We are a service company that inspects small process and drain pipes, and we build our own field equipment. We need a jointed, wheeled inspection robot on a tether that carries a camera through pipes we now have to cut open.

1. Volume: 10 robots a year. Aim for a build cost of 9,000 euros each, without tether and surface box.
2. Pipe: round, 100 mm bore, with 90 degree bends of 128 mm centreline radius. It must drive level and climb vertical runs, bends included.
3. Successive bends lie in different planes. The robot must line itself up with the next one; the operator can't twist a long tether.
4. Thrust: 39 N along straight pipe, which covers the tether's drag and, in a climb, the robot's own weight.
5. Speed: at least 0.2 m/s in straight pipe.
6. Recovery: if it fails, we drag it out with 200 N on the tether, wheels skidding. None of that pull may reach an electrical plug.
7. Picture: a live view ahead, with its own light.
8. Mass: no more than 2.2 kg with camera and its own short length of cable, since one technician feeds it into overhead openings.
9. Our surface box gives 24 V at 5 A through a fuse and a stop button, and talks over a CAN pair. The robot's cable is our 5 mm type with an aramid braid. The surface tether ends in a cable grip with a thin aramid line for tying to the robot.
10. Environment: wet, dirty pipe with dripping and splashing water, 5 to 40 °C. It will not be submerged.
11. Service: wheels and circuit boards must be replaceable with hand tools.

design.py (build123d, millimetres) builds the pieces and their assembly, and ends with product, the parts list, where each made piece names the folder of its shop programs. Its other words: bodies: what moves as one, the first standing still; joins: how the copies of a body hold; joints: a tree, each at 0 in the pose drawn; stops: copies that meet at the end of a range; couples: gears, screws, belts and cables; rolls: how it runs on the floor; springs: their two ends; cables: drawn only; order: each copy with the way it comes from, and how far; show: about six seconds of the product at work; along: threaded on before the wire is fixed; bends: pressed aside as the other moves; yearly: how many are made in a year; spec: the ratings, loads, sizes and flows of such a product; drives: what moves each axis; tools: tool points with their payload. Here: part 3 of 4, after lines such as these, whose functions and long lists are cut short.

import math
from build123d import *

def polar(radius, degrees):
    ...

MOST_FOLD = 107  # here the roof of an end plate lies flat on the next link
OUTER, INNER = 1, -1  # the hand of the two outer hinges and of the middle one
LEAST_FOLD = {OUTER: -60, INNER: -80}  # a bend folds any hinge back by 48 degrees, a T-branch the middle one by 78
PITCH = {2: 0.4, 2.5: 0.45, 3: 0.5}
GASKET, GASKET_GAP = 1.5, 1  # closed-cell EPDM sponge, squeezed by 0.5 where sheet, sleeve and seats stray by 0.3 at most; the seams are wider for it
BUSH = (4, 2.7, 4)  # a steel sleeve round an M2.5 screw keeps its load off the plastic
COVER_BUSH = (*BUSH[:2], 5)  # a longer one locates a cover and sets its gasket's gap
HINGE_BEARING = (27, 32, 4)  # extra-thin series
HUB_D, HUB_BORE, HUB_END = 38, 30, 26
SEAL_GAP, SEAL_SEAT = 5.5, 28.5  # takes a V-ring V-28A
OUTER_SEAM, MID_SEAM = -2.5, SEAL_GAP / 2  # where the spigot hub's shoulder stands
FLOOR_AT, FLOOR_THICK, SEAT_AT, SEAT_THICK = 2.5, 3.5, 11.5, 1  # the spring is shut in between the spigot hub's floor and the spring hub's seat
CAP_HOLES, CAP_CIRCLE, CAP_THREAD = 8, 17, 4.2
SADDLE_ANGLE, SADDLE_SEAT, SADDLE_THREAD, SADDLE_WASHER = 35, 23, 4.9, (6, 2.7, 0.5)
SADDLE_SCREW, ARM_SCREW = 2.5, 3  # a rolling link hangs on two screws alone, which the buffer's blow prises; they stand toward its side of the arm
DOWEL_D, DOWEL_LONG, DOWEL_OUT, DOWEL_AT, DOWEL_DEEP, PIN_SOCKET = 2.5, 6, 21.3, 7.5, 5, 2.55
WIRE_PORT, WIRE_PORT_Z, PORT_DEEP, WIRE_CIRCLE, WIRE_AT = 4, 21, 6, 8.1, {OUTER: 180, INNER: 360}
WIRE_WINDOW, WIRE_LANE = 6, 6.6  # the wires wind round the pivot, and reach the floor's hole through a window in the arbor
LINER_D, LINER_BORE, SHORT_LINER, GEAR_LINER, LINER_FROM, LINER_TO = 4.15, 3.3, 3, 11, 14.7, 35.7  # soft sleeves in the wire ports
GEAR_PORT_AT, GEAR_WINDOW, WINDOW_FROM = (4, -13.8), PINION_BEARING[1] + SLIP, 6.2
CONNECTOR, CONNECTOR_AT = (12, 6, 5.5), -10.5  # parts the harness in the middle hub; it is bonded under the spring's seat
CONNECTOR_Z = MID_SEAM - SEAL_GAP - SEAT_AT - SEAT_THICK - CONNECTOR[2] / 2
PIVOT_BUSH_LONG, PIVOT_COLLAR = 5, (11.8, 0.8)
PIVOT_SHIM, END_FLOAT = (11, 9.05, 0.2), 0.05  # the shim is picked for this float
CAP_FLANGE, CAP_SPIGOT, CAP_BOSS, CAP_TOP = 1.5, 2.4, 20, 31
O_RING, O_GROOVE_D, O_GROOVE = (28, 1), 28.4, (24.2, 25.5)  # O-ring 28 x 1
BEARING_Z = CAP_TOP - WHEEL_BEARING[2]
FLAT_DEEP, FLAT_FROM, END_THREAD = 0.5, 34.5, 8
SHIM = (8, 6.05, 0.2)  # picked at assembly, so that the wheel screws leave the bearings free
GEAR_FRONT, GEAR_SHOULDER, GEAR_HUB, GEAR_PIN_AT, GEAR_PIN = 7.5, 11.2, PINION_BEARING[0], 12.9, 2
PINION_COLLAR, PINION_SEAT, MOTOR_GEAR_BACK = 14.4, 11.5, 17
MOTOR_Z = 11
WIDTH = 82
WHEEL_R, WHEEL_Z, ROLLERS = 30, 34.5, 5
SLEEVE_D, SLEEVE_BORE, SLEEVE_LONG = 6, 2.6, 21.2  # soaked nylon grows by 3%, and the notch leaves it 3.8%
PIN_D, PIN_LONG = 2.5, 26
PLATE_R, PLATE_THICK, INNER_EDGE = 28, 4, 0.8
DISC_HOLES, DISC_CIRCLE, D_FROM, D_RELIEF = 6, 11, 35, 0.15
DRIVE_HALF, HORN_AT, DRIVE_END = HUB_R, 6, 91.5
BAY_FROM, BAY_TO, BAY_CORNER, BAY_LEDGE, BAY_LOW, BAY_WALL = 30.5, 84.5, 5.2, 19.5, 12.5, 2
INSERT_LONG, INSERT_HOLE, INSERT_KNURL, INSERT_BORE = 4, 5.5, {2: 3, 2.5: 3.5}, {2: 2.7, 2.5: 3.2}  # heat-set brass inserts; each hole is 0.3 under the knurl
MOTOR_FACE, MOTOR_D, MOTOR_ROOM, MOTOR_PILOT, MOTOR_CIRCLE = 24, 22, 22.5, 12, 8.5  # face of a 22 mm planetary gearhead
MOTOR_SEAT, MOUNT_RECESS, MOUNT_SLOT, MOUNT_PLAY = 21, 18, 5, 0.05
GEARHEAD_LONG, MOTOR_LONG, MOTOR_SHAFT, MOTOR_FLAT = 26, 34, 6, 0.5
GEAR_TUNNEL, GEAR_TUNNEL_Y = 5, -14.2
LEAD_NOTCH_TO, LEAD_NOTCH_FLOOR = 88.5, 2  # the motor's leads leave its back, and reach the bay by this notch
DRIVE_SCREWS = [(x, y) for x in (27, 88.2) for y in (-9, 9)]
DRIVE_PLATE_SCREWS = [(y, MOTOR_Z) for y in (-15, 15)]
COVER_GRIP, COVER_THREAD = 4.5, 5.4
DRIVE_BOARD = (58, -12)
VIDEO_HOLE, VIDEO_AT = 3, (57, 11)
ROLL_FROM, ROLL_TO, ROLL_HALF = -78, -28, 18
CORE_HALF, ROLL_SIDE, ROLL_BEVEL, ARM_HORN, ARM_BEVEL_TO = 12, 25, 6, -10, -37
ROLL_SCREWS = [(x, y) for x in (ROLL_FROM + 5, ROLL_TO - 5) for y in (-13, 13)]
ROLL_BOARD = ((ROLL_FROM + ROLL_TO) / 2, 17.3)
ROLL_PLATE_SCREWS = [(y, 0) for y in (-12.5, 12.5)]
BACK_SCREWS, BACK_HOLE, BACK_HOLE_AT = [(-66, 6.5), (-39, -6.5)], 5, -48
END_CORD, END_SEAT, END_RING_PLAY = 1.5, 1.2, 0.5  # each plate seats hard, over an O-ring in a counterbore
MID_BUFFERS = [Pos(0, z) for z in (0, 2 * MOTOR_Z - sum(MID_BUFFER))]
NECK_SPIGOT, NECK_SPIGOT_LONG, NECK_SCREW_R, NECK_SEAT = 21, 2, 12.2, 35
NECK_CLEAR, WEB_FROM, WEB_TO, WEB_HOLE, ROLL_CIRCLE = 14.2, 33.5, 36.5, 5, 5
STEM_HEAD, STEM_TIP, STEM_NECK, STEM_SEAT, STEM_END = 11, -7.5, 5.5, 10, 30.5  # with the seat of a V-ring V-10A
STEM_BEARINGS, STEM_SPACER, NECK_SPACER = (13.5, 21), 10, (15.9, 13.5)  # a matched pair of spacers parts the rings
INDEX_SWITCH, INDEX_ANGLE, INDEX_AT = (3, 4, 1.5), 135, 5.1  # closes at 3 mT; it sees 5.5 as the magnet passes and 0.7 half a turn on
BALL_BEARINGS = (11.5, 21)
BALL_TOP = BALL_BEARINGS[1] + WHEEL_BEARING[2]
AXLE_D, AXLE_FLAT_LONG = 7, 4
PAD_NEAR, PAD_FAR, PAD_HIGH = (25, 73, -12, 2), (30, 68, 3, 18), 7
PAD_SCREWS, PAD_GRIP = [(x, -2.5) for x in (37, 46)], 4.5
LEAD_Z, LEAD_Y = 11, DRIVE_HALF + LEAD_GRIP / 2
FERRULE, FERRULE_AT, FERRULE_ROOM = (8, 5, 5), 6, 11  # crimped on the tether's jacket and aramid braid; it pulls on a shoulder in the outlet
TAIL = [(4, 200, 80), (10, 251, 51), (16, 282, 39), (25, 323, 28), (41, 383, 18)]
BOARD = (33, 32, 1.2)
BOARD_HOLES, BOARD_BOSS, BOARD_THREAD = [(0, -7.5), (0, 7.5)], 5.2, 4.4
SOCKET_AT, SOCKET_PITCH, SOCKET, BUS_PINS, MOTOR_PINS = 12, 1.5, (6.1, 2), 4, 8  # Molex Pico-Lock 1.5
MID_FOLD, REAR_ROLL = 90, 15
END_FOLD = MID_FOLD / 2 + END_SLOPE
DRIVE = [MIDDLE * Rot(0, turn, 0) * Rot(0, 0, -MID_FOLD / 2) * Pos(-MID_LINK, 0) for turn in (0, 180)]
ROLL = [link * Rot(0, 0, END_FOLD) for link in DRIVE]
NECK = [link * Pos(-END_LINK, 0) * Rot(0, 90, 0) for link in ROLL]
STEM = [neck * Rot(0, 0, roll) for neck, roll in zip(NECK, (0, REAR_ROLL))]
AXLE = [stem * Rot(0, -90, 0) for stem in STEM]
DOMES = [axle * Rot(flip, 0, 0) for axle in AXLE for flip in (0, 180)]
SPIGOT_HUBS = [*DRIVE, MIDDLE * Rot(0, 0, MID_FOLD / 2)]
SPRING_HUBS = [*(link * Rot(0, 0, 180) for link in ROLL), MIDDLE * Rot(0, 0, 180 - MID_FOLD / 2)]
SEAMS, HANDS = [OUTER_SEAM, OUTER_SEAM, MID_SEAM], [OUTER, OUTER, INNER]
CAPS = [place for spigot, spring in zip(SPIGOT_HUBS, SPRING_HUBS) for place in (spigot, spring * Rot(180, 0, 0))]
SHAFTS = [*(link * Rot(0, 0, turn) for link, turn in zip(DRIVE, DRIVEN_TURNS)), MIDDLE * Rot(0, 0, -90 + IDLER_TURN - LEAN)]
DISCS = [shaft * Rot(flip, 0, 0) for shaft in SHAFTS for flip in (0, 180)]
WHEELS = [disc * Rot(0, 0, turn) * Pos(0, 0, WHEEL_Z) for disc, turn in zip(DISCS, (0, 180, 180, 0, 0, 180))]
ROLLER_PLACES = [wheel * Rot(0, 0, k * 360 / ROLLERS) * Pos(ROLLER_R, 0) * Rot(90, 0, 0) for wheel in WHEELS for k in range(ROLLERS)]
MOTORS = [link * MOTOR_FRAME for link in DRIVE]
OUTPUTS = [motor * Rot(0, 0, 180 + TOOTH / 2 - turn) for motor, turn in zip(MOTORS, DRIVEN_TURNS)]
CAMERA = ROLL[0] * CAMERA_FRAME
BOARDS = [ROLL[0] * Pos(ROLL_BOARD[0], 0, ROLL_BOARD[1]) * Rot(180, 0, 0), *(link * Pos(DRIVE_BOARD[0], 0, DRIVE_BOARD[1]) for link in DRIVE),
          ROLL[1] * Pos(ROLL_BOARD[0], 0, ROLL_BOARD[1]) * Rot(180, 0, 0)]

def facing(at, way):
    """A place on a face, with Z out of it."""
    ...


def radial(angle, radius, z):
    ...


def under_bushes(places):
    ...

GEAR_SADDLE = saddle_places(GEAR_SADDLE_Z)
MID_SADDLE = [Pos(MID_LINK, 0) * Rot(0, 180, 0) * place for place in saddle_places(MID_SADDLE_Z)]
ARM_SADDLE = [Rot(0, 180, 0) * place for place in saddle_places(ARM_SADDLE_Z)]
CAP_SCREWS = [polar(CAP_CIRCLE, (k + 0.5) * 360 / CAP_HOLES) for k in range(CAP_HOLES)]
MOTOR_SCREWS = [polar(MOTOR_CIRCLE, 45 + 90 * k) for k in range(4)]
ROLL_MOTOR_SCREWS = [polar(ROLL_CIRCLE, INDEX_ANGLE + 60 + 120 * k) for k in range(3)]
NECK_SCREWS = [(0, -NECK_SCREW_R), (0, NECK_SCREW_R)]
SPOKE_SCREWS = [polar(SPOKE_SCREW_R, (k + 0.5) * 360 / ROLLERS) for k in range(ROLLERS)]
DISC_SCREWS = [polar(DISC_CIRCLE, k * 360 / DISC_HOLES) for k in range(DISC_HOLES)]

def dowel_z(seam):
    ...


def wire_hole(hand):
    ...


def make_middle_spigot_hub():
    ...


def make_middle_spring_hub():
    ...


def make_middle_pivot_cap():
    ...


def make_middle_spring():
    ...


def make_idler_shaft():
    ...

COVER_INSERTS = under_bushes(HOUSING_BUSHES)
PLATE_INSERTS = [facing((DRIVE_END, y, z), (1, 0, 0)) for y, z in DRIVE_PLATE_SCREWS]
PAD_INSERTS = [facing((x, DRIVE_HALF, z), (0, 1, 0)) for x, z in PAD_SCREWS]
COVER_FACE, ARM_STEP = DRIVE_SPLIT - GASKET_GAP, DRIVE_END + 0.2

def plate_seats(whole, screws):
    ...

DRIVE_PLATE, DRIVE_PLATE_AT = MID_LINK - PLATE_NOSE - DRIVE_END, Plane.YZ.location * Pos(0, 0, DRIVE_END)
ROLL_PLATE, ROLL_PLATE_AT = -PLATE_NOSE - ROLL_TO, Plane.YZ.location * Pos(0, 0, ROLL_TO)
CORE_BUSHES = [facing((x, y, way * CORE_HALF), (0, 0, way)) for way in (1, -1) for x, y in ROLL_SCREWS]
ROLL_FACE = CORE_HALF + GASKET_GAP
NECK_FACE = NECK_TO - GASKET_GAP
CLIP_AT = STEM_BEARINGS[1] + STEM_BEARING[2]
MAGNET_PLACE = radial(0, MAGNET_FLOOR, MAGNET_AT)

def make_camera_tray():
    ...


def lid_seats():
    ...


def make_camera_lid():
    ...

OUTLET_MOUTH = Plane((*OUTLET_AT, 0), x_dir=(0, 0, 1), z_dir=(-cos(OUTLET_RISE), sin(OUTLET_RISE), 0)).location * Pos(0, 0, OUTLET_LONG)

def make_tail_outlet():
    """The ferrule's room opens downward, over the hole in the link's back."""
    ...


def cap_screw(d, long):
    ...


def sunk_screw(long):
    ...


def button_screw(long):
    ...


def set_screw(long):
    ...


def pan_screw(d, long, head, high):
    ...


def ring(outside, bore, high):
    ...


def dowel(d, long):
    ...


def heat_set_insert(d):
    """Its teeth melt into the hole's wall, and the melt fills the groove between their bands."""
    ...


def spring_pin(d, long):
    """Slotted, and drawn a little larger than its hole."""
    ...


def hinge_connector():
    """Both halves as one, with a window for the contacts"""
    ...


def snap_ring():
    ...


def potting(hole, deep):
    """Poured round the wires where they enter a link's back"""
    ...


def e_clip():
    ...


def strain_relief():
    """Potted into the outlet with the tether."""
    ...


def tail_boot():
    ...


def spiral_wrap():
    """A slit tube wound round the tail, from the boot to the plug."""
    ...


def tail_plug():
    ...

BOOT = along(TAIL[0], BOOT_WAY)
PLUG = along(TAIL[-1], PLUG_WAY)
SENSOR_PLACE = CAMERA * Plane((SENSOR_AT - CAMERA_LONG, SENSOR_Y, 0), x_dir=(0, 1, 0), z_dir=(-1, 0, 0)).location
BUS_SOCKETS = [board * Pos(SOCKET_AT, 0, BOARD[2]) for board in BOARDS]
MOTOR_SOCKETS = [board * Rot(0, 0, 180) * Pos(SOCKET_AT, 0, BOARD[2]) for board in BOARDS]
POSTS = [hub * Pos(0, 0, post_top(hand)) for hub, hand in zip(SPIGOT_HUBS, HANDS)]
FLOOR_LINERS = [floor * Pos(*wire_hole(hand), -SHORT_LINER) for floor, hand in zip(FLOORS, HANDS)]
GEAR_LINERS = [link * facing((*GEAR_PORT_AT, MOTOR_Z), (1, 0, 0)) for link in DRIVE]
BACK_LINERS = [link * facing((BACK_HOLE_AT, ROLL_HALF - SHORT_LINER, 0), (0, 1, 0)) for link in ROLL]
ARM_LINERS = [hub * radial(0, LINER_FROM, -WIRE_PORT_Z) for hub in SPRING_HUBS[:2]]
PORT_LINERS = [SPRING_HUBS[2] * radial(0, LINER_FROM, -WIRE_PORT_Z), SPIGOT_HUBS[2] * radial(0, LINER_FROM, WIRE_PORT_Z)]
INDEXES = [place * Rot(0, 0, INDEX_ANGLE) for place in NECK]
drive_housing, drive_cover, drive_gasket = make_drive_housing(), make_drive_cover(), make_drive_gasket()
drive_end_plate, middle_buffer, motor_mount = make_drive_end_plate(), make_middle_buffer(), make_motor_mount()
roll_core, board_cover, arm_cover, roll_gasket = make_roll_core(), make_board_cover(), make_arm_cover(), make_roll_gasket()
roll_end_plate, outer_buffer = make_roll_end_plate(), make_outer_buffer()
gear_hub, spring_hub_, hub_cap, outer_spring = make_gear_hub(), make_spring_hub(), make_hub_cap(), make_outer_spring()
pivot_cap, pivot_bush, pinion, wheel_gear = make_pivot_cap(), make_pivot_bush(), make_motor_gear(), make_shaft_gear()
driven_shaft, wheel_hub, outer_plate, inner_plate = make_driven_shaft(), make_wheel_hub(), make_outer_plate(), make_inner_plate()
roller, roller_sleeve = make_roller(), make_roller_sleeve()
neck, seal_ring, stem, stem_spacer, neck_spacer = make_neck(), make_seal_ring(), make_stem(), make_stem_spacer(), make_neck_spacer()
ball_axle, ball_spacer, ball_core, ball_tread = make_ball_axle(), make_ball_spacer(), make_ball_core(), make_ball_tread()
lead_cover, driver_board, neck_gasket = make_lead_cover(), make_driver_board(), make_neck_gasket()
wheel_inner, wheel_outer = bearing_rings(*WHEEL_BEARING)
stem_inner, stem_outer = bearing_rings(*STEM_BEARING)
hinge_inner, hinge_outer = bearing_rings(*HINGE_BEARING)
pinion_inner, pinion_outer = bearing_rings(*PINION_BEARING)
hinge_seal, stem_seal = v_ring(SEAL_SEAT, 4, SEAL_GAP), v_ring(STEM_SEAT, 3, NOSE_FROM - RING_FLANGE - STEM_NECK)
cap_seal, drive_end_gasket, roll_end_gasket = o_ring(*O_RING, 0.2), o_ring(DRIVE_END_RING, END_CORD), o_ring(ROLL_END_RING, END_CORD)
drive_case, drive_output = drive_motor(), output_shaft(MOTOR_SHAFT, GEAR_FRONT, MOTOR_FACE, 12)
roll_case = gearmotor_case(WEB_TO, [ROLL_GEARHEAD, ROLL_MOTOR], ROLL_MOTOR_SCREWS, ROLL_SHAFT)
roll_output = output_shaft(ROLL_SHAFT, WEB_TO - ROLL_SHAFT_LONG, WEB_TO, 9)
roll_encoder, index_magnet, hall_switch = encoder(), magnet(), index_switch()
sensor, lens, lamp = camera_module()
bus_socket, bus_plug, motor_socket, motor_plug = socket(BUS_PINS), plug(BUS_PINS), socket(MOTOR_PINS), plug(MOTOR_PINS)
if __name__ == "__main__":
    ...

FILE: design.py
    roller_pin, gear_pin, saddle_pin = dowel(PIN_D, PIN_LONG), spring_pin(GEAR_PIN, GEAR_HUB), dowel(DOWEL_D, DOWEL_LONG)
    m2x5, m2x6, m2x8, m2x16, m25x8, m25x12 = cap_screw(2, 5), cap_screw(2, 6), cap_screw(2, 8), cap_screw(2, 16), cap_screw(2.5, 8), cap_screw(2.5, 12)
    sunk6, sunk8, pan5, button = sunk_screw(6), sunk_screw(8), pan_screw(2, 5, 4, 1.6), button_screw(8)
    arm_screw, grub4, tapping = cap_screw(ARM_SCREW, 8), set_screw(4), pan_screw(2.2, 9.5, 4.2, 1.8)
    large_insert, small_insert = heat_set_insert(2.5), heat_set_insert(2)
    wheel_washer, ball_washer, clip = ring(9, 3.2, 0.8), ring(7, 3.2, 0.5), e_clip()
    shim, bush, cover_bush, saddle_washer = ring(*SHIM), ring(*BUSH), ring(*COVER_BUSH), ring(*SADDLE_WASHER)
    pivot_shim, pivot_ring = ring(*PIVOT_SHIM), snap_ring()
    short_liner, gear_liner, long_liner = (ring(LINER_D, LINER_BORE, long) for long in (SHORT_LINER, GEAR_LINER, LINER_TO - LINER_FROM))

    hinge_faces = [hub * Pos(0, 0, seam - SEAL_GAP - HINGE_BEARING[2]) for hub, seam in zip(SPIGOT_HUBS, SEAMS)]
    squeezed = (GASKET_GAP - GASKET) / 2
    assembly = Compound(children=[
        # driving links
        *[link * drive_housing for link in DRIVE],  # Drive housing
        *[link * seat * large_insert for link in DRIVE for seat in COVER_INSERTS],  # Cover insert
        *[link * seat * small_insert for link in DRIVE for seat in PLATE_INSERTS],  # Plate insert
        *[link * seat * small_insert for link in DRIVE for seat in PAD_INSERTS],  # Back insert
        *[link * drive_cover for link in DRIVE],  # Drive cover
        *[link * Pos(0, 0, COVER_FACE + squeezed) * drive_gasket for link in DRIVE],  # Drive gasket
        *[link * seat * cover_bush for link in DRIVE for seat in COVER_INSERTS],  # Drive cover dowel
        *[link * facing((x, y, COVER_FACE - COVER_GRIP), (0, 0, -1)) * m25x12 for link in DRIVE for x, y in DRIVE_SCREWS],  # Drive cover screw
        *[link * DRIVE_PLATE_AT * drive_end_plate for link in DRIVE],  # Drive end plate
        *[link * DRIVE_PLATE_AT * Pos(0, MOTOR_Z, -END_SEAT / 2) * drive_end_gasket for link in DRIVE],  # Drive end gasket
        *[link * DRIVE_PLATE_AT * place * middle_buffer for link in DRIVE for place in MID_BUFFERS],  # Middle buffer
        *[link * DRIVE_PLATE_AT * seat * sunk8 for link in DRIVE for seat in plate_seats(DRIVE_PLATE, DRIVE_PLATE_SCREWS)],  # Drive plate screw
        *[motor * motor_mount for motor in MOTORS],  # Motor mount
        *[motor * drive_case for motor in MOTORS],  # Drive motor
        *[output * drive_output for output in OUTPUTS],  # Drive output
        *[motor * facing((x, y, MOTOR_SEAT), (0, 0, -1)) * m2x6 for motor in MOTORS for x, y in MOTOR_SCREWS],  # Drive motor screw
        *[output * pinion for output in OUTPUTS],  # Motor gear
        *[output * Pos(0, 0, PINION_SEAT) * pinion_inner for output in OUTPUTS],  # Pinion bearing inner
        *[motor * Pos(0, 0, PINION_SEAT) * pinion_outer for motor in MOTORS],  # Pinion bearing outer
        *[link * lead_cover for link in DRIVE],  # Lead cover
        *[link * facing((x, DRIVE_HALF + PAD_GRIP, z), (0, 1, 0)) * m2x8 for link in DRIVE for x, z in PAD_SCREWS],  # Lead cover screw
        # hinges: front, rear, middle
        *[hub * gear_hub for hub in SPIGOT_HUBS[:2]],  # Gear hub
        SPIGOT_HUBS[2] * make_middle_spigot_hub(),  # Middle spigot hub-1
        *[hub * spring_hub_ for hub in SPRING_HUBS[:2]],  # Spring hub
        SPRING_HUBS[2] * make_middle_spring_hub(),  # Middle spring hub-1
        *[link * seat * Pos(0, 0, -BUSH[2]) * bush for link in DRIVE for seat in GEAR_SADDLE],  # Gear hub bush
        *[link * seat * saddle_washer for link in DRIVE for seat in GEAR_SADDLE],  # Gear hub washer
        *[link * seat * Pos(0, 0, SADDLE_WASHER[2]) * m25x8 for link in DRIVE for seat in GEAR_SADDLE],  # Gear hub screw
        *[link * seat * m25x8 for link in DRIVE for seat in MID_SADDLE],  # Middle hub screw
        *[link * seat * arm_screw for link in ROLL for seat in ARM_SADDLE],  # Spring hub screw
        SPIGOT_HUBS[2] * radial(0, DOWEL_OUT - DOWEL_LONG, -dowel_z(MID_SEAM)) * saddle_pin,  # Spigot hub pin-1
        *[hub * radial(0, DOWEL_OUT - DOWEL_LONG, dowel_z(seam)) * saddle_pin for hub, seam in zip(SPRING_HUBS, SEAMS)],  # Spring hub pin
        *[post * pivot_bush for post in POSTS],  # Pivot bush
        *[post * Pos(0, 0, PIVOT_COLLAR[1] + END_FLOAT) * pivot_shim for post in POSTS],  # Pivot shim
        *[post * Pos(0, 0, PIVOT_COLLAR[1] + END_FLOAT + PIVOT_SHIM[2]) * pivot_ring for post in POSTS],  # Pivot ring
        *[face * hinge_inner for face in hinge_faces],  # Hinge bearing inner
        *[face * hinge_outer for face in hinge_faces],  # Hinge bearing outer
        *[hub * Pos(0, 0, seam) * Rot(180, 0, 0) * hinge_seal for hub, seam in zip(SPIGOT_HUBS, SEAMS)],  # Hinge seal
        *[hub * Pos(0, 0, OUTER_SEAM + FLOOR_AT) * outer_spring for hub in SPIGOT_HUBS[:2]],  # Outer spring
        SPIGOT_HUBS[2] * Pos(0, 0, MID_SEAM + FLOOR_AT) * make_middle_spring(),  # Middle spring-1
        *[cap * hub_cap for cap in CAPS[::2]],  # Hub cap
        *[cap * pivot_cap for cap in CAPS[1:4:2]],  # Pivot cap
        CAPS[5] * make_middle_pivot_cap(),  # Middle pivot cap-1
        *[cap * Pos(0, 0, sum(O_GROOVE) / 2) * cap_seal for cap in CAPS],  # Cap seal
        *[cap * Pos(x, y, HUB_END + CAP_FLANGE) * pan5 for cap in CAPS for x, y in CAP_SCREWS],  # Cap screw
        *[cap * Pos(0, 0, BEARING_Z) * wheel_inner for cap in CAPS],  # Wheel bearing inner
        *[cap * Pos(0, 0, BEARING_Z) * wheel_outer for cap in CAPS],  # Wheel bearing outer
        # shafts and omni wheels
        *[shaft * driven_shaft for shaft in SHAFTS[:2]],  # Driven shaft
        SHAFTS[2] * make_idler_shaft(),  # Idler shaft-1
        *[shaft * Pos(0, 0, -BEARING_Z) * shim for shaft in SHAFTS],  # Shaft shim
        *[shaft * Pos(0, 0, MOTOR_Z) * wheel_gear for shaft in SHAFTS[:2]],  # Shaft gear
        *[shaft * radial(0, -GEAR_HUB / 2, MOTOR_Z + GEAR_PIN_AT) * gear_pin for shaft in SHAFTS[:2]],  # Gear pin
        *[place * wheel_hub for place in DISCS],  # Wheel hub
        *[place * Pos(x, y, WIDTH / 2) * sunk6 for place in DISCS for x, y in DISC_SCREWS],  # Wheel hub screw
        *[place * Pos(0, 0, WIDTH / 2) * wheel_washer for place in DISCS],  # Wheel washer
        *[place * Pos(0, 0, WIDTH / 2 + 0.8) * button for place in DISCS],  # Wheel screw
        *[wheel * outer_plate for wheel in WHEELS],  # Outer plate
        *[wheel * Rot(180, 0, 0) * inner_plate for wheel in WHEELS],  # Inner plate
        *[wheel * Pos(x, y, PLATE_THICK) * sunk8 for wheel in WHEELS for x, y in SPOKE_SCREWS],  # Spoke screw
        *[place * roller for place in ROLLER_PLACES],  # Roller
        *[place * roller_sleeve for place in ROLLER_PLACES],  # Roller sleeve
        *[place * Pos(0, 0, -PIN_LONG / 2) * roller_pin for place in ROLLER_PLACES],  # Roller pin
        # rolling links
        *[link * roll_core for link in ROLL],  # Roll core
        *[link * board_cover for link in ROLL],  # Board cover
        *[link * arm_cover for link in ROLL],  # Arm cover
        *[link * Pos(0, 0, z + squeezed) * roll_gasket for link in ROLL for z in (CORE_HALF, -ROLL_FACE)],  # Roll gasket
        *[link * seat * cover_bush for link in ROLL for seat in under_bushes(CORE_BUSHES)],  # Roll cover dowel
        *[link * facing((x, y, way * (ROLL_FACE + COVER_GRIP)), (0, 0, way)) * m25x12 for link in ROLL for way in (1, -1) for x, y in ROLL_SCREWS],  # Roll cover screw
        *[link * ROLL_PLATE_AT * roll_end_plate for link in ROLL],  # Roll end plate
        *[link * ROLL_PLATE_AT * Pos(0, 0, -END_SEAT / 2) * roll_end_gasket for link in ROLL],  # Roll end gasket
        *[link * ROLL_PLATE_AT * outer_buffer for link in ROLL],  # Outer buffer
        *[link * ROLL_PLATE_AT * seat * sunk8 for link in ROLL for seat in plate_seats(ROLL_PLATE, ROLL_PLATE_SCREWS)],  # Roll plate screw
        *[place * neck for place in NECK],  # Neck
        *[place * Pos(0, 0, NECK_FACE + squeezed) * neck_gasket for place in NECK],  # Neck gasket
        *[place * facing((x, y, NECK_SEAT), (0, 0, -1)) * m2x16 for place in NECK for x, y in NECK_SCREWS],  # Neck screw
        *[place * roll_case for place in NECK],  # Roll motor
        *[place * roll_output for place in STEM],  # Roll output
        *[place * roll_encoder for place in NECK],  # Roll encoder
        *[place * Pos(INDEX_AT, 0, WEB_FROM) * hall_switch for place in INDEXES],  # Index switch
        *[place * facing((x, y, WEB_FROM), (0, 0, -1)) * m2x6 for place in NECK for x, y in ROLL_MOTOR_SCREWS],  # Roll motor screw
        *[place * seal_ring for place in NECK],  # Seal ring

        *[place * Pos(0, 0, z) * stem_inner for place in STEM for z in STEM_BEARINGS],  # Stem bearing inner
        *[place * Pos(0, 0, z) * stem_outer for place in NECK for z in STEM_BEARINGS],  # Stem bearing outer
        *[place * neck_spacer for place in NECK],  # Neck spacer
        # split balls
        *[place * stem for place in STEM],  # Stem
        *[place * stem_spacer for place in STEM],  # Stem spacer
        *[place * Pos(0, 0, STEM_NECK) * stem_seal for place in STEM],  # Stem seal
        *[place * Pos(0, 0, CLIP_AT) * clip for place in STEM],  # Stem clip
        *[place * MAGNET_PLACE * index_magnet for place in STEM],  # Index magnet
        *[place * ball_axle for place in AXLE],  # Ball axle
        *[place * facing((0, 0, FLAT_DEEP - AXLE_D / 2 - 4), (0, 0, -1)) * grub4 for place in STEM],  # Axle set screw
        *[dome * ball_core for dome in DOMES],  # Ball core
        *[dome * ball_tread for dome in DOMES],  # Ball tread
        *[dome * ball_spacer for dome in DOMES],  # Ball spacer
        *[dome * Pos(0, 0, z) * wheel_inner for dome in DOMES for z in BALL_BEARINGS],  # Ball bearing inner
        *[dome * Pos(0, 0, z) * wheel_outer for dome in DOMES for z in BALL_BEARINGS],  # Ball bearing outer
        *[dome * Pos(0, 0, BALL_TOP) * ball_washer for dome in DOMES],  # Ball washer
        *[dome * Pos(0, 0, BALL_TOP + 0.5) * button for dome in DOMES],  # Ball screw
        # boards, from the front link to the rear one
        *[board * driver_board for board in BOARDS],  # Driver board
        *[board * Pos(x, y, BOARD[2]) * pan5 for board in BOARDS for x, y in BOARD_HOLES],  # Board screw
        *[place * bus_socket for place in BUS_SOCKETS],  # Bus socket
        *[place * bus_plug for place in BUS_SOCKETS],  # Bus plug
        *[place * motor_socket for place in MOTOR_SOCKETS],  # Motor socket
        *[place * motor_plug for place in MOTOR_SOCKETS],  # Motor plug
        *[place * short_liner for place in FLOOR_LINERS],  # Floor sleeve
        *[place * gear_liner for place in GEAR_LINERS],  # Gear hub sleeve
        *[place * short_liner for place in BACK_LINERS],  # Back sleeve
        *[place * potting(LINER_BORE, SHORT_LINER) for place in BACK_LINERS],  # Back potting
        *[link * facing((VIDEO_AT[0], DRIVE_HALF, VIDEO_AT[1]), (0, -1, 0)) * potting(VIDEO_HOLE, BAY_WALL) for link in DRIVE],  # Video potting
        *[place * long_liner for place in ARM_LINERS],  # Arm sleeve
        *[place * long_liner for place in PORT_LINERS],  # Port sleeve
        SPRING_HUBS[2] * Pos(0, CONNECTOR_AT, CONNECTOR_Z) * hinge_connector(),  # Hinge connector-1
        # camera and tail
        CAMERA * make_camera_tray(),  # Camera tray-1
        CAMERA * make_camera_lid(),  # Camera lid-1
        SENSOR_PLACE * sensor,  # Camera board-1
        SENSOR_PLACE * lens,  # Camera lens-1
        *[SENSOR_PLACE * Pos(0, y) * lamp for y in (-6.5, 6.5)],  # Camera lamp
        *[CAMERA * seat * tapping for seat in lid_seats()],  # Lid screw
        *[link * facing((x, ROLL_HALF + 2, z), (0, 1, 0)) * m2x5 for link in ROLL for x, z in BACK_SCREWS],  # Back screw
        ROLL[1] * make_tail_outlet(),  # Tail outlet-1
        ROLL[1] * OUTLET_MOUTH * strain_relief(),  # Strain relief-1
        ROLL[1] * OUTLET_MOUTH * Pos(0, 0, -FERRULE_AT - FERRULE[2]) * ring(*FERRULE),  # Tether ferrule-1
        BOOT * tail_boot(),  # Tail boot-1
        Pos(TAIL[0]) * spiral_wrap(),  # Spiral wrap-1
        PLUG * tail_plug(),  # Tail plug-1
    ])


# ---------------------------------------------------------------- the product
EACH = {"Cover insert": 4, "Plate insert": 2, "Back insert": 2, "Drive cover screw": 4, "Drive plate screw": 2, "Drive motor screw": 4, "Lead cover screw": 2,
        "Drive cover dowel": 4, "Roll cover dowel": 8, "Gear hub bush": 4, "Gear hub washer": 4, "Gear hub screw": 4, "Middle hub screw": 4, "Spring hub screw": 2,
        "Cap screw": CAP_HOLES, "Wheel hub screw": DISC_HOLES, "Spoke screw": ROLLERS, "Roll gasket": 2, "Roll cover screw": 8,
        "Roll plate screw": 2, "Neck screw": 2, "Roll motor screw": 3, "Stem bearing inner": 2, "Stem bearing outer": 2, "Ball bearing inner": 2,
        "Ball bearing outer": 2, "Board screw": 2, "Back screw": 2, "Camera lamp": 2, "Lid screw": 6, "Middle buffer": len(MID_BUFFERS)}
ENDS, ROLL_LINKS, DRIVE_LINKS = ("front", "rear"), ("link 1", "link 4"), ("link 2", "link 3")
PAIRS = ("front wheels", "rear wheels", "middle wheels")
SPIGOT_HUB_NAMES, SPRING_HUB_NAMES = ("Gear hub-1", "Gear hub-2", "Middle spigot hub-1"), ("Spring hub-1", "Spring hub-2", "Middle spring hub-1")
SHAFT_NAMES, SPRING_NAMES = ("Driven shaft-1", "Driven shaft-2", "Idler shaft-1"), ("Outer spring-1", "Outer spring-2", "Middle spring-1")
CAP_NAMES = ("Hub cap-1", "Pivot cap-1", "Hub cap-2", "Pivot cap-2", "Hub cap-3", "Middle pivot cap-1")
SIDE_SLEEVES = ("Gear hub sleeve-1", "Gear hub sleeve-2", "Port sleeve-2")
ARM_SLEEVES = ("Arm sleeve-1", "Arm sleeve-2", "Port sleeve-1")
SPIGOT_PINS = ([], [], ["Spigot hub pin-1"])
HINGES = [("J1", "link 2", "link 1", OUTER, END_FOLD), ("J3", "link 3", "link 4", OUTER, END_FOLD), ("J2", "link 3", "link 2", INNER, MID_FOLD)]
SHUT_STOPS = (["Roll end plate-1", "Drive housing-1"], ["Roll end plate-2", "Drive housing-2"], ["Drive end plate-1", "Drive cover-2"])
ROLL_BOARDS, DRIVE_BOARDS, INSERTS = (0, 3), (1, 2), ("Cover insert", "Plate insert", "Back insert")
X, Y, Z = (1, 0, 0), (0, 1, 0), (0, 0, 1)


def copies(k, *names):
    """The copies that belong to the k-th of several like units."""
    return [f"{name}-{k * EACH.get(name, 1) + n + 1}" for name in names for n in range(EACH.get(name, 1))]


def spot(place, at=(0, 0, 0)):
    return list((place * Pos(*at)).position)


def aim(place, way=Z):
    return list((place * Pos(*way)).position - place.position)


def put(names, place=None, travel=0, way=Z):
    """A negative travel comes from the other side."""
    if place is None:
        return {"put": names}
    return {"put": names, "from": [math.copysign(1, travel) * v for v in aim(place, way)], "travel": abs(travel)}


def group(name, *steps):
    return {"group": name, "steps": list(steps)}


def hinge(name, on, moves, place, way=Z, **words):
    return {"name": name, "type": "hinge", "on": on, "moves": moves, "at": spot(place), "axis": aim(place, way), **words}


def made(material, finish, *names):
    return {name: {"folder": name.lower().replace(" ", "_"), "material": material, "finish": finish} for name in names}


def bought(what, *names, **words):
    return {name: {"bought": what, **words} for name in names}


def face_threads(screws, face):
    return [{"male": False, "d": 2, "pitch": PITCH[2], "from": [x, y, face], "to": [x, y, face + 4]} for x, y in screws]


def inserts(d, *names, grams):
    thread = {"male": False, "d": d, "pitch": PITCH[d], "from": [0, 0, 0], "to": [0, 0, -INSERT_LONG]}
    what = f"heat-set insert M{d} x {INSERT_LONG}, {INSERT_KNURL[d]} over the knurl, for a {INSERT_BORE[d]} hole"
    return bought(what, *names, finish="brass", material="brass C360", grams=grams, threads=[thread])


ALUMINIUM, HARD_ALUMINIUM, NBR = "aluminium 6061-T6", "aluminium 7075-T6", "rubber NBR"
DRIVE_MOTOR = "geared DC motor 22 mm, 24 V, 15.4 mNm, 18000 rpm, 231:1 high-torque planetary, 6 mm shaft"
ROLL_GEARMOTOR = "geared DC motor 16 mm, 24 V, 5 mNm, 231:1, with absolute encoder"
CAMERA_MODULE = "potted board camera 9 to 30 V 1 W, IP67, with lens and two white LEDs"
pieces = {
    **made("ABS", "#2748c4 plastic", "Drive housing"),
    **made(ALUMINIUM, "#2748c4 anodised aluminium", "Drive cover", "Board cover", "Arm cover"),
    **made(ALUMINIUM, "#14409a anodised aluminium", "Neck", "Roll core"),
    **made(HARD_ALUMINIUM, "#0f57a0 anodised aluminium", "Gear hub", "Spring hub", "Middle spigot hub", "Middle spring hub"),
    **made(ALUMINIUM, "#1c1c20 anodised aluminium", "Hub cap"),
    **made(ALUMINIUM, "aluminium", "Outer plate", "Inner plate", "Motor mount", "Seal ring", "Stem spacer", "Neck spacer", "Ball spacer"),
    **made(HARD_ALUMINIUM, "#1c1c20 anodised aluminium", "Stem", "Wheel hub"),
    **made("stainless steel 420", "stainless steel", "Driven shaft"),
    **made("stainless steel 303", "stainless steel", "Idler shaft", "Ball axle"),
    **made("spring steel", "steel", "Outer spring", "Middle spring"),
    **made("PA6", "black plastic", "Roller sleeve", "Ball core"),
    **made(NBR, "black rubber", "Roller"),
    **made("foam", "black rubber", "Drive gasket", "Roll gasket", "Neck gasket", "Outer buffer", "Middle buffer"),
    **made("silicone", "black rubber", "Ball tread"),
    **made("PA12", "#26262a plastic", "Drive end plate", "Roll end plate", "Camera tray", "Camera lid", "Lead cover", "Tail outlet"),
    **made("FR4", "green plastic", "Driver board"),
    **made(HARD_ALUMINIUM, "#1c1c20 anodised aluminium", "Pivot cap", "Middle pivot cap"),
    **made("phosphor bronze", "bronze", "Pivot bush"),
    **made("case-hardening steel 16MnCr5", "steel", "Motor gear", "Shaft gear"),
    **bought(DRIVE_MOTOR, "Drive motor", finish="steel", material="steel", grams=118, threads=face_threads(MOTOR_SCREWS, MOTOR_FACE)),
    **bought(DRIVE_MOTOR, "Drive output", finish="steel", material="steel", grams=5),
    **bought(ROLL_GEARMOTOR, "Roll motor", finish="steel", material="steel", grams=58, threads=face_threads(ROLL_MOTOR_SCREWS, WEB_TO)),
    **bought(ROLL_GEARMOTOR, "Roll output", finish="steel", material="steel", grams=2),
    **bought(ROLL_GEARMOTOR, "Roll encoder", finish="black plastic", material="PA6", grams=4),
    **bought("Hall switch DRV5032, TO-92, 3.3 V", "Index switch", finish="black plastic", material="ABS", grams=0.1),
    **bought("MAGNET 2.5x1", "Index magnet"),
    # 696, 688 and 6801 are of the stainless kind with two seals
    **bought("BEARING 696", "Wheel bearing inner", "Ball bearing inner", grams=1.1),
    **bought("BEARING 696", "Wheel bearing outer", "Ball bearing outer", grams=2.8),
    **bought("BEARING 688", "Stem bearing inner", grams=1.2),
    **bought("BEARING 688", "Stem bearing outer", grams=2.6),
    **bought("BEARING 6801", "Pinion bearing inner", grams=2),
    **bought("BEARING 6801", "Pinion bearing outer", grams=4),
    **bought("thin-section ball bearing 27 x 32 x 4", "Hinge bearing inner", finish="steel", material="bearing steel 100Cr6", grams=2),
    **bought("thin-section ball bearing 27 x 32 x 4", "Hinge bearing outer", finish="steel", material="bearing steel 100Cr6", grams=3),
    **bought("V-ring seal V-28A", "Hinge seal", finish="black rubber", material=NBR, grams=1.8),
    **bought("V-ring seal V-10A", "Stem seal", finish="black rubber", material=NBR, grams=0.5),
    **bought("silicone wire sleeve 4 x 3", "Floor sleeve", "Back sleeve", finish="black rubber", material="silicone", grams=0.02),
    **bought("silicone wire sleeve 4 x 11", "Gear hub sleeve", finish="black rubber", material="silicone", grams=0.07),
    **bought("silicone wire sleeve 4 x 21", "Arm sleeve", "Port sleeve", finish="black rubber", material="silicone", grams=0.13),
    **bought("silicone potting compound, neutral cure", "Back potting", finish="black rubber", material="silicone", grams=0.03),
    **bought("polyurethane potting compound", "Video potting", finish="black rubber", material="TPU", grams=0.02),
    **bought("spacer sleeve for M2.5, 4 x 2.7 x 4", "Gear hub bush", finish="stainless steel", material="stainless steel 303", grams=0.2),
    **bought("spacer sleeve for M2.5, 4 x 2.7 x 5", "Drive cover dowel", "Roll cover dowel", finish="stainless steel", material="stainless steel 303", grams=0.27),
    **bought("shim ring 9 x 11 x 0.2", "Pivot shim", finish="stainless steel", material="stainless steel 304", grams=0.05),
    **bought("snap ring SW 9 for shafts", "Pivot ring", finish="steel", material="spring steel", grams=0.24, flexible=True),
    **bought("shim ring 6 x 8 x 0.2", "Shaft shim", finish="stainless steel", material="stainless steel 304", grams=0.03),
    **bought("spring pin ISO 8752 2 x 12", "Gear pin", finish="steel", material="spring steel", grams=0.2),
    **bought("ORING 28x1", "Cap seal"),
    **bought("ORING 22x1.5", "Drive end gasket"),
    **bought("ORING 18x1.5", "Roll end gasket"),
    **bought("DIN6799 6", "Stem clip"),
    **inserts(2.5, "Cover insert", grams=0.11),
    **inserts(2, "Plate insert", "Back insert", grams=0.09),
    # pins and screws are A2 stainless, many of them blackened
    **bought("ISO2338 2.5x26", "Roller pin"),
    **bought("ISO2338 2.5x6", "Spigot hub pin", "Spring hub pin"),
    **bought("ISO4762 M2x5", "Back screw"),
    **bought("ISO4762 M2x6", "Drive motor screw", "Roll motor screw"),
    **bought("ISO4762 M2x8", "Lead cover screw", finish="blackened steel"),
    **bought("ISO4762 M2x16", "Neck screw", finish="blackened steel"),
    **bought("ISO4762 M2.5x8", "Gear hub screw", "Middle hub screw", finish="blackened steel"),
    **bought("ISO4762 M3x8", "Spring hub screw", finish="blackened steel"),  # these alone are of class 12.9, in black zinc flake; tightened to 1.6 N m
    **bought("ISO4762 M2.5x12", "Drive cover screw", "Roll cover screw", finish="blackened steel"),
    **bought("ISO10642 M2x6", "Wheel hub screw", finish="blackened steel"),
    **bought("ISO10642 M2x8", "Drive plate screw", "Roll plate screw", finish="blackened steel"),
    **bought("ISO10642 M2x8", "Spoke screw", finish="stainless steel"),
    **bought("ISO7045 M2x5", "Cap screw", "Board screw"),
    **bought("ISO7380 M3x8", "Wheel screw", "Ball screw", finish="stainless steel"),
    **bought("ISO4026 M3x4", "Axle set screw"),
    **bought("TAPPING 2.2x9.5", "Lid screw"),
    **bought("ISO7089 M2.5", "Gear hub washer"),
    **bought("ISO7089 M3", "Ball washer"),
    **bought("large washer DIN 9021 M3", "Wheel washer", finish="stainless steel", material="stainless steel 304", grams=0.35),
    **bought("Molex Pico-Lock 1.5 socket, 4 ways, 3 A", "Bus socket", finish="white plastic", material="PA6", grams=0.15),
    **bought("Molex Pico-Lock 1.5 plug, 4 ways, 3 A", "Bus plug", finish="white plastic", material="PA6", grams=0.1),
    **bought("Molex Pico-Lock 1.5 socket, 8 ways, 3 A", "Motor socket", finish="white plastic", material="PA6", grams=0.2),
    **bought("Molex Pico-Lock 1.5 plug, 8 ways, 3 A", "Motor plug", finish="white plastic", material="PA6", grams=0.15),
    **bought(CAMERA_MODULE, "Camera board", finish="#10240f plastic", material="FR4", grams=2),
    **bought(CAMERA_MODULE, "Camera lens", finish="black plastic", material="ABS", grams=1),
    **bought(CAMERA_MODULE, "Camera lamp", finish="white plastic", material="PC", grams=0.1),
    **bought("strain-relief sleeve for 5 mm cable, 8 mm hole", "Strain relief", finish="black rubber", material=NBR, grams=0.8),
    **bought("crimp ferrule 8 x 5 for 5 mm cable with aramid braid", "Tether ferrule", finish="brass", material="brass C260", grams=1.3),
    **bought("cable boot 16 x 20", "Tail boot", finish="black rubber", material=NBR, grams=2.5),
    **bought("spiral cable wrap 13 mm", "Spiral wrap", finish="#303036 plastic", material="HDPE", grams=6, flexible=True),
    **bought("latching in-line plug with cable clamp, 6 ways, 5 A, IP67", "Tail plug", finish="#2a2a32 plastic", material="PA6", grams=10),
    **bought("in-line connector, 6 ways in two rows, 3 A", "Hinge connector", finish="white plastic", material="PA6", grams=0.4),
}


def cap_copies(c):
    return [CAP_NAMES[c]] + copies(c, "Cap seal", "Cap screw", "Wheel bearing outer")


def board_copies(b):
    return copies(b, "Driver board", "Board screw", "Bus socket", "Bus plug", "Motor socket", "Motor plug")


def spigot_side(h):
    return [SPIGOT_HUB_NAMES[h], SPRING_NAMES[h], SIDE_SLEEVES[h], *SPIGOT_PINS[h],
            *copies(h, "Hinge bearing inner", "Hinge seal", "Floor sleeve", "Pivot bush"), *cap_copies(2 * h)]


def spring_side(h):
    return [SPRING_HUB_NAMES[h], ARM_SLEEVES[h], *copies(h, "Spring hub pin", "Hinge bearing outer", "Pivot shim", "Pivot ring"), *cap_copies(2 * h + 1)]


def drive_link(k):
    return copies(k, "Drive housing", "Drive cover", "Drive gasket", "Drive cover screw", "Drive end plate", "Drive end gasket", "Drive plate screw", "Drive motor",
                  "Drive motor screw", "Motor mount", "Pinion bearing outer", "Drive cover dowel", "Middle buffer", "Video potting", "Lead cover", "Lead cover screw",
                  "Gear hub bush", "Gear hub washer", "Gear hub screw", "Middle hub screw", *INSERTS) \
        + spigot_side(k) + board_copies(DRIVE_BOARDS[k])


def roll_link(k):
    return copies(k, "Roll core", "Board cover", "Arm cover", "Roll gasket", "Roll cover screw", "Roll end plate", "Roll end gasket", "Roll plate screw", "Neck",
                  "Neck gasket", "Neck screw", "Roll motor", "Roll encoder", "Roll motor screw", "Seal ring", "Stem bearing outer", "Spring hub screw", "Back screw", "Back sleeve",
                  "Roll cover dowel", "Outer buffer", "Index switch", "Neck spacer", "Back potting") \
        + spring_side(k) + board_copies(ROLL_BOARDS[k])


def both(k, *names):
    return copies(2 * k, *names) + copies(2 * k + 1, *names)


TAIL_PIECES = copies(0, "Tail boot", "Spiral wrap", "Tail plug")
bodies = {
    "link 3": drive_link(1) + spigot_side(2),
    "link 2": drive_link(0) + spring_side(2) + ["Hinge connector-1"],
    "link 1": roll_link(0) + copies(0, "Camera tray", "Camera lid", "Camera board", "Camera lens", "Camera lamp", "Lid screw"),
    "link 4": roll_link(1) + copies(0, "Tail outlet", "Strain relief", "Tether ferrule") + TAIL_PIECES,
    **{pair: [SHAFT_NAMES[h], *copies(h, "Shaft shim"), *(copies(h, "Shaft gear", "Gear pin") if h < 2 else []),
              *both(h, "Wheel bearing inner", "Wheel hub", "Wheel hub screw", "Wheel washer", "Wheel screw", "Outer plate", "Inner plate", "Spoke screw"),
              *(f"Roller pin-{2 * h * ROLLERS + n + 1}" for n in range(2 * ROLLERS))] for h, pair in enumerate(PAIRS)},
    **{f"{end} pinion": copies(k, "Drive output", "Motor gear", "Pinion bearing inner") for k, end in enumerate(ENDS)},
    **{f"{end} stem": copies(k, "Stem", "Stem spacer", "Stem seal", "Stem clip", "Stem bearing inner", "Index magnet", "Roll output", "Ball axle", "Axle set screw")
       + both(k, "Ball spacer", "Ball bearing inner", "Ball washer", "Ball screw") for k, end in enumerate(ENDS)},
    **{f"hemisphere {n + 1}": copies(n, "Ball core", "Ball tread", "Ball bearing outer") for n in range(len(DOMES))},
    **{f"roller {n + 1}": copies(n, "Roller", "Roller sleeve") for n in range(len(ROLLER_PLACES))},
}

joints = [
    *(hinge(name, on, moves, hub, (0, 0, hand), range=[LEAST_FOLD[hand] - fold, MOST_FOLD - fold], lifted=True,
            **({"after": {"J1": -END_FOLD, "J3": -END_FOLD}} if hand == INNER else {}))
      for (name, on, moves, hand, fold), hub in reversed(list(zip(HINGES, SPIGOT_HUBS)))),
    *(hinge(pair, HINGES[h][1], pair, SHAFTS[h]) for h, pair in enumerate(PAIRS)),
    *(hinge(f"{end} pinion", DRIVE_LINKS[k], f"{end} pinion", MOTORS[k]) for k, end in enumerate(ENDS)),
    *(hinge(f"{end} roll", ROLL_LINKS[k], f"{end} stem", NECK[k]) for k, end in enumerate(ENDS)),
    *(hinge(f"hemisphere {n + 1}", f"{ENDS[n // 2]} stem", f"hemisphere {n + 1}", dome) for n, dome in enumerate(DOMES)),
    *(hinge(f"roller {n + 1}", PAIRS[n // (2 * ROLLERS)], f"roller {n + 1}", place) for n, place in enumerate(ROLLER_PLACES)),
]

# Every screw in metal goes in with removable threadlocker, which also seals the holes that are tapped through.
joins = [
    *([part, SPRING_HUB_NAMES[h], "press"] for h in range(3) for part in copies(h, "Spring hub pin", "Hinge bearing outer")),
    ["Spigot hub pin-1", "Middle spigot hub-1", "press"],
    *([*copies(c, "Wheel bearing outer"), CAP_NAMES[c], "press"] for c in range(len(CAPS))),
    *([*copies(k, *pair), "press"] for k in range(2)
      for pair in (("Gear pin", "Driven shaft"), ("Gear pin", "Shaft gear"), ("Pinion bearing inner", "Motor gear"), ("Seal ring", "Neck"), ("Back sleeve", "Roll core"))),
    *([*copies(k, *pair), "glue"] for k in range(2)
      for pair in (("Pinion bearing outer", "Gear hub"), ("Index magnet", "Stem"), ("Index switch", "Neck"), ("Outer buffer", "Roll core"),
                   ("Back potting", "Back sleeve"), ("Video potting", "Drive housing"))),
    *([pad, *copies(k, "Drive housing"), "glue"] for k in range(2) for pad in copies(k, "Middle buffer")),
    *([sleeve, hub, "press"] for h in range(3) for sleeve, hub in zip((SIDE_SLEEVES[h], *copies(h, "Floor sleeve"), ARM_SLEEVES[h]),
                                                                      (SPIGOT_HUB_NAMES[h], SPIGOT_HUB_NAMES[h], SPRING_HUB_NAMES[h]))),
    *([*copies(h, "Pivot bush"), SPIGOT_HUB_NAMES[h], "press"] for h in range(3)),
    ["Hinge connector-1", "Middle spring hub-1", "glue"],
    # should the wet nylon swell, the core's lip and the ball screw still hold these rings
    *([ring_, *copies(n, "Ball core"), "press"] for n in range(len(DOMES)) for ring_ in copies(n, "Ball bearing outer")),
    # pressed in hot: the wall melts into the knurl; the hole is drawn as drilled
    *([insert, *copies(k, "Drive housing"), "press"] for k in range(2) for insert in copies(k, *INSERTS)),
    # a film of sealant round the gear window; the screws and the motor mount carry the load
    *([*copies(k, "Gear hub", "Drive housing"), "glue"] for k in range(2)),
    # the wrap is wound on and grips by its own spring
    ["Spiral wrap-1", "Tail boot-1", "press"],
    # the potting only seals: the outlet's shoulder takes the ferrule's pull
    ["Strain relief-1", "Tail outlet-1", "glue"], ["Tether ferrule-1", "Tail outlet-1", "glue"],
    ["Camera board-1", "Camera tray-1", "glue"],
    *([part, "Camera board-1", "glue"] for part in copies(0, "Camera lens", "Camera lamp")),
    *([*copies(n, "Ball tread", "Ball core"), "overmould"] for n in range(len(DOMES))),
    *([*copies(n, "Roller", "Roller sleeve"), "overmould"] for n in range(len(ROLLER_PLACES))),
    *([*copies(b, f"{kind} socket", "Driver board"), "solder"] for b in range(len(BOARDS)) for kind in ("Bus", "Motor")),
    # the plugs latch in their sockets
    *([*copies(b, f"{kind} plug", f"{kind} socket"), "press"] for b in range(len(BOARDS)) for kind in ("Bus", "Motor")),
]


def saddle_steps(screws, link, seats):
    half = len(screws) // 2
    return [put(screws[:half], link * seats[0], 20), put(screws[half:], link * seats[half], 20)]


def wheel_groups(w):
    rollers = range(w * ROLLERS, (w + 1) * ROLLERS)
    # the rubber is cured on its sleeve, not pushed on
    return [*(group(f"roller {n + 1}", put(copies(n, "Roller sleeve")), put(copies(n, "Roller"), ROLLER_PLACES[n], SLEEVE_LONG), put(copies(n, "Roller pin"), ROLLER_PLACES[n], PIN_LONG)) for n in rollers),
            group(f"wheel {w + 1}", put(copies(w, "Inner plate")), put([f"@roller {n + 1}" for n in rollers], WHEELS[w], 15),
                  *(put(copies(w, name), WHEELS[w], 15) for name in ("Outer plate", "Spoke screw", "Wheel hub", "Wheel hub screw")))]


def cap_group(c):
    """A pivot's cap keeps the shaft's shim captive under its bearing."""
    return group(f"cap {c + 1}", put([CAP_NAMES[c]]), *([put(copies(c // 2, "Shaft shim"), CAPS[c], 8)] if c % 2 else []),
                 put(copies(c, "Wheel bearing inner", "Wheel bearing outer"), CAPS[c], 8), put(copies(c, "Cap seal"), CAPS[c], -55 if c % 2 else -5))


def hub_groups(h):
    """The spring is laid on its seat before the bearing is pressed in, by its outer ring, over the coil."""
    spigot, spring = SPIGOT_HUBS[h], SPRING_HUBS[h]
    return [group(f"spigot hub {h + 1}", put([SPIGOT_HUB_NAMES[h]]), put([*SPIGOT_PINS[h], SIDE_SLEEVES[h]], spigot, 18, X),
                  put(copies(h, "Hinge seal"), spigot, -18), put(copies(h, "Floor sleeve", "Pivot bush"), spigot, 30)),
            group(f"spring hub {h + 1}", put([SPRING_HUB_NAMES[h]]), put([*copies(h, "Spring hub pin"), ARM_SLEEVES[h]], spring, 8, X),
                  put([SPRING_NAMES[h]], spring, 15), put(copies(h, "Hinge bearing inner", "Hinge bearing outer"), spring, 20))]


def board_group(b):
    """The plugs, by now on the threaded harness, go in while the board is still loose."""
    return group(f"board {b + 1}", put(copies(b, "Driver board")), put(copies(b, "Bus socket", "Motor socket"), BOARDS[b], 5),
                 put(copies(b, "Bus plug"), BOARDS[b], 6, X), put(copies(b, "Motor plug"), BOARDS[b], -6, X))


def board_steps(b):
    return [put([f"@board {b + 1}"], BOARDS[b], 15), put(copies(b, "Board screw"), BOARDS[b], 15)]


def drive_groups(k):
    """The housing stays open; its cover is built apart, on its middle hub."""
    link, end = DRIVE[k], ENDS[k]
    return [group(f"{end} drive cover", put(copies(k, "Drive cover")), put([("@spring hub 3", "@spigot hub 3")[k]], link, 20, X),
                  *saddle_steps(copies(k, "Middle hub screw"), link, MID_SADDLE)),
            group(f"{end} pinion", put(copies(k, "Motor gear")), put(copies(k, "Pinion bearing inner", "Pinion bearing outer"), link, 8, X)),
            group(f"{end} driving link", put(copies(k, "Drive housing")), *(put(copies(k, name), link, 8, way) for name, way in zip(INSERTS, ((0, 0, -1), X, Y))),
                  put(copies(k, "Drive motor", "Drive output"), link, 90, X),
                  *(put(names, link, -22, X) for names in (copies(k, "Motor mount"), copies(k, "Drive motor screw"), [f"@{end} pinion"])),
                  put([f"@spigot hub {k + 1}"], link, -25, X),
                  *(step for name in ("Gear hub bush", "Gear hub washer", "Gear hub screw") for step in saddle_steps(copies(k, name), link, GEAR_SADDLE)),
                  *(put(copies(k, name), link, 10, X) for name in ("Drive end gasket", "Drive end plate", "Drive plate screw")),
                  put(copies(k, "Drive cover dowel"), link, -5), put(copies(k, "Drive gasket"), link, -5))]


def ball_group(n):
    inner, outer = copies(n, "Ball bearing inner"), copies(n, "Ball bearing outer")
    # the tread is cured on its core, not pushed on
    return group(f"hemisphere {n + 1}", put(copies(n, "Ball core")), put(copies(n, "Ball tread"), DOMES[n], 20), put([inner[0], outer[0]], DOMES[n], -8),
                 put(copies(n, "Ball spacer"), DOMES[n], 18), put([inner[1], outer[1]], DOMES[n], 12))


def roll_groups(k):
    """The link stays open on its board's side."""
    link, neck_, end = ROLL[k], NECK[k], ENDS[k]
    inner, outer, dowels, gaskets, screws = (copies(k, name) for name in ("Stem bearing inner", "Stem bearing outer", "Roll cover dowel", "Roll gasket", "Roll cover screw"))
    return [group(f"{end} stem", put(copies(k, "Stem")), put(copies(k, "Stem seal"), neck_, 28), put(copies(k, "Seal ring"), neck_, 25), put([inner[0], outer[0]], neck_, 20),
                  put(copies(k, "Stem spacer", "Neck spacer"), neck_, 15), put([inner[1], outer[1]], neck_, 12), put(copies(k, "Stem clip"), STEM[k], -12, X),
                  put(copies(k, "Index magnet"), STEM[k], 6, X)),
            group(f"{end} neck", put(copies(k, "Neck")), put(copies(k, "Index switch"), neck_, -25), put(copies(k, "Roll motor", "Roll output", "Roll encoder"), neck_, 30),
                  put(copies(k, "Roll motor screw"), neck_, -32), put([f"@{end} stem"], neck_, -24), put(copies(k, "Neck gasket"), neck_, 50)),
            group(f"{end} arm cover", put(copies(k, "Arm cover")), put([f"@spring hub {k + 1}"], link, 20, X), *saddle_steps(copies(k, "Spring hub screw"), link, ARM_SADDLE)),
            ball_group(2 * k), ball_group(2 * k + 1),
            group(f"{end} rolling link", put(copies(k, "Roll core")), put(copies(k, "Back sleeve"), link, 5, Y),
                  put([f"@{end} neck"], link, -55, X), put(copies(k, "Neck screw"), link, -22, X),
                  *(put(copies(k, name), link, 10, X) for name in ("Roll end gasket", "Roll end plate", "Roll plate screw")),
                  put(dowels[4:], link, -5), put(gaskets[1:], link, -5), put([f"@{end} arm cover"], link, -20), put(screws[4:], link, -22),
                  put(dowels[:4], link, 5), put(gaskets[:1], link, 15),
                  put(copies(k, "Ball axle"), AXLE[k], 35), put(copies(k, "Axle set screw"), neck_, -6),
                  *(put(names, DOMES[n], 20) for n in (2 * k, 2 * k + 1) for names in ([f"@hemisphere {n + 1}"], copies(n, "Ball washer"), copies(n, "Ball screw"))))]


def drive_closing(k):
    """The half lies beside its cover until the board is plugged and screwed in."""
    b = DRIVE_BOARDS[k]
    return [board_group(b), *board_steps(b), put([f"@{ENDS[k]} half"], DRIVE[k], 60), put(copies(k, "Drive cover screw"), DRIVE[k], -28)]


def roll_closing(k):
    b, cover = ROLL_BOARDS[k], f"{ENDS[k]} board cover"
    return [board_group(b), group(cover, put(copies(k, "Board cover")), *board_steps(b)), put([f"@{cover}"], ROLL[k], 15), put(copies(k, "Roll cover screw")[:4], ROLL[k], 22)]


def pivot_steps(h):
    """The tube goes in between the wires; its ring is pushed on from the spigot hub's open end."""
    hub, c = SPIGOT_HUBS[h], 2 * h + 1
    return [put([f"@cap {c + 1}"], CAPS[c], 55), put(copies(c, "Cap screw"), CAPS[c], 22), *(put(copies(h, name), hub, 12) for name in ("Pivot shim", "Pivot ring"))]


def wheel_steps(h):
    """The shaft goes in from the spigot hub's end, which the other cap closes."""
    hub, near = SPIGOT_HUBS[h], 2 * h
    return [put([f"@shaft {h + 1}" if h < 2 else SHAFT_NAMES[h]], hub, 70), *(put(names, CAPS[near], 22) for names in ([f"@cap {near + 1}"], copies(near, "Cap screw"))),
            *(put(names, CAPS[c], 22) for c in (near, near + 1) for names in ([f"@wheel {c + 1}"], copies(c, "Wheel washer"), copies(c, "Wheel screw")))]


order = [
    *(step for w in range(len(WHEELS)) for step in wheel_groups(w)),
    *(cap_group(c) for c in range(len(CAPS))),
    *(step for h in range(3) for step in hub_groups(h)),
    *(group(f"shaft {k + 1}", put(copies(k, "Driven shaft")), put(copies(k, "Shaft gear"), SHAFTS[k], 28), put(copies(k, "Gear pin"), SHAFTS[k], 14, X)) for k in range(2)),
    *(step for k in range(2) for step in drive_groups(k) + roll_groups(k)),
    # The three hinges slide together unloaded, each spring's leg into its anchor hole.
    *(group(f"{end} half", put([f"@{end} driving link"]), put([f"@{end} rolling link"], DRIVE[k], -60)) for k, end in enumerate(ENDS)),
    put(["@rear drive cover"]), put(["@front drive cover"], SPIGOT_HUBS[2], -60),
    # With all four links and both ends of each hinge open, the wires are threaded, spliced and crimped into their plugs.
    put(["Hinge connector-1"], SPIGOT_HUBS[2], -12),
    *(step for k in range(2) for step in drive_closing(k)),
    *(step for h in range(3) for step in pivot_steps(h)),
    # Only now that the hinges are together, and can be held open against their springs, is there room for the buffers.
    *(step for k in range(2) for step in (put(copies(k, "Outer buffer"), ROLL[k], 25), put(copies(k, "Middle buffer"), DRIVE[k], 7, Y))),
    # The camera's wires and the tether go into the rolling links, which are still open.
    put(["Camera tray-1"], ROLL[0], 15, Y), put(copies(0, "Back screw"), ROLL[0], 25, Y),
    put(copies(0, "Camera board", "Camera lens", "Camera lamp"), CAMERA, 12, Y),
    put(["Camera lid-1"], CAMERA, 12, Y), put(copies(0, "Lid screw"), CAMERA, 18, Y),
    group("outlet", put(["Tail outlet-1"]), put(["Strain relief-1"], ROLL[1] * OUTLET_MOUTH, 8), put(["Tether ferrule-1"], ROLL[1] * OUTLET_MOUTH, -15, Y)),
    put(["@outlet"], ROLL[1], 15, Y), put(copies(1, "Back screw"), ROLL[1], 22, Y),
    *({"put": copies(k, "Back potting", "Video potting"), "in_place": "poured"} for k in range(2)),
    *(put(copies(k, name), DRIVE[k], 12, Y) for k in range(2) for name in ("Lead cover", "Lead cover screw")),
    *(step for k in range(2) for step in roll_closing(k)),
    *(step for h in range(3) for step in wheel_steps(h)),
    put(["Tail boot-1"], BOOT, 20), put(["Tail plug-1"], PLUG, 20), {"put": ["Spiral wrap-1"], "in_place": "wound"},
]


# ---------------------------------------------------------------- wiring
def corners(body, place, *points):
    return [(body, Vector(spot(place, point))) for point in points]


def lead(d, finish, way, bend, beside=(0, 0)):
    """A wire round the corners of its way, at its place in the bundle."""
    legs = [(b - a).normalized() for (_, a), (_, b) in zip(way, way[1:])]
    across = Plane((0, 0, 0), z_dir=legs[0]).x_dir
    shift = across * beside[0] + legs[0].cross(across) * beside[1]
    through = [[way[0][0], list(way[0][1] + shift), list(legs[0])]]
    for (body, corner), before, after in zip(way[1:], legs, legs[1:]):
        angle = before.get_angle(after)
        short = bend * math.tan(math.radians(angle / 2))
        through.append([body, list(corner - before * short + shift), list(before)])
        shift = shift.rotate(Axis((0, 0, 0), before.cross(after)), angle)
        through.append([body, list(corner + after * short + shift), list(after)])
    return {"d": d, "finish": finish, "through": through + [[way[-1][0], list(way[-1][1] + shift), list(legs[-1])]]}


PLUG_END = SOCKET_AT + SOCKET[0] / 2 + 1
ROLL_PLUG, DRIVE_PLUG = (ROLL_BOARD[0] + PLUG_END, 0, ROLL_BOARD[1] - BOARD[2] - 1), (DRIVE_BOARD[0] + PLUG_END, 0, DRIVE_BOARD[1] + BOARD[2] + 1)


def round_pivot(h, first, low):
    """From an angle and a level in the spigot hub's frame, round the pivot's tube and out through the window to the floor's hole."""
    (_, spigot, spring, hand, _), floor, steps = HINGES[h], SEAMS[h] + FLOOR_AT, 4
    high = floor - WIRE_WINDOW + 0.5
    winding = [(*polar(WIRE_LANE, first + (WIRE_AT[hand] - first) * k / steps), low + (high - low) * k / steps) for k in range(steps + 1)]
    return corners(spring, SPIGOT_HUBS[h], *winding[:2]) + corners(spigot, SPIGOT_HUBS[h], *winding[2:], (*wire_hole(hand), floor - 0.5))


def outer_way(k):
    """From a rolling link's board past its motor, through the arm, under the spring's seat, up inside its arbor, round the gears and along the drive motor."""
    hole, port = wire_hole(OUTER), GEAR_PORT_AT[1]
    return (corners(ROLL_LINKS[k], ROLL[k], ROLL_PLUG, (-32, 0, ROLL_PLUG[2]), (-33, -7, 8), (-47, -12, 3), (-47, -10, -12), (-40, 0, -WIRE_PORT_Z))
            + corners(ROLL_LINKS[k], SPRING_HUBS[k], (17, 0, -WIRE_PORT_Z), (WIRE_LANE - 0.2, 0, -23)) + round_pivot(k, 180 + END_FOLD, -16.3)
            + corners(DRIVE_LINKS[k], DRIVE[k], (*hole, 7), (-8, -8, MOTOR_Z + 1), (1, port, MOTOR_Z), (16, port, MOTOR_Z), (21, GEAR_TUNNEL_Y, MOTOR_Z),
                      (42, GEAR_TUNNEL_Y, MOTOR_Z), (56, -12, -2.5), (81, -11, -3), (81, 0, DRIVE_PLUG[2]), DRIVE_PLUG))


def middle_way():
    """From the cover of link 2 through the connector and the middle arbor into the cover of link 3."""
    hole, tunnel, entry = wire_hole(INNER), (BAY_TO - 3.5, 0, -WIRE_PORT_Z), 170
    return (corners("link 2", DRIVE[0], tunnel)
            + corners("link 2", SPRING_HUBS[2], (10.5, 0, -WIRE_PORT_Z), (10.3, CONNECTOR_AT, CONNECTOR_Z), (-11, CONNECTOR_AT, CONNECTOR_Z), (*polar(WIRE_LANE, entry), -19.5))
            + round_pivot(2, entry + 180 - MID_FOLD, -12.5)
            + corners("link 3", SPIGOT_HUBS[2], (*hole, WIRE_PORT_Z)) + corners("link 3", DRIVE[1], tunnel))


def plug_way(k):
    return corners(DRIVE_LINKS[k], DRIVE[k], DRIVE_PLUG, (78, 0, DRIVE_PLUG[2]))


def back_way(k):
    """From a rolling link's board up through the hole in its back."""
    return corners(ROLL_LINKS[k], ROLL[k], ROLL_PLUG, (-32, 0, ROLL_PLUG[2]), (-33, 7.5, 8), (-42, 10.2, 5), (BACK_HOLE_AT, 10.2, 0))


def video_way(k):
    """From under a lead cover, beside the motor, to the board's far end."""
    x, z = VIDEO_AT
    return corners(DRIVE_LINKS[k], DRIVE[k], (PAD_FAR[0] + 8, LEAD_Y, LEAD_Z), (x - 13, LEAD_Y, z), (x, DRIVE_HALF + 4.5, z), (x, 14, z), (64, 13, -4), (77, 3, -5))

def drive_motor_way(k, y):
    """From the motor plug along the motor, and through the housing's notch to the terminals on its back."""
    x, _, z = DRIVE_PLUG
    x -= 2 * PLUG_END
    back, turn = MOTOR_FACE + GEARHEAD_LONG + MOTOR_LONG, LEAD_NOTCH_TO - 0.8
    return corners(DRIVE_LINKS[k], DRIVE[k], (x, y / 3, z), (x - 5, y / 3, z), (x - 5, y, -2.5), (74, y, -2.5), (81, y / 4, -2.5),
                   (turn, y / 4, -2.5), (turn, y / 4, 5), (back, y / 4, 5))
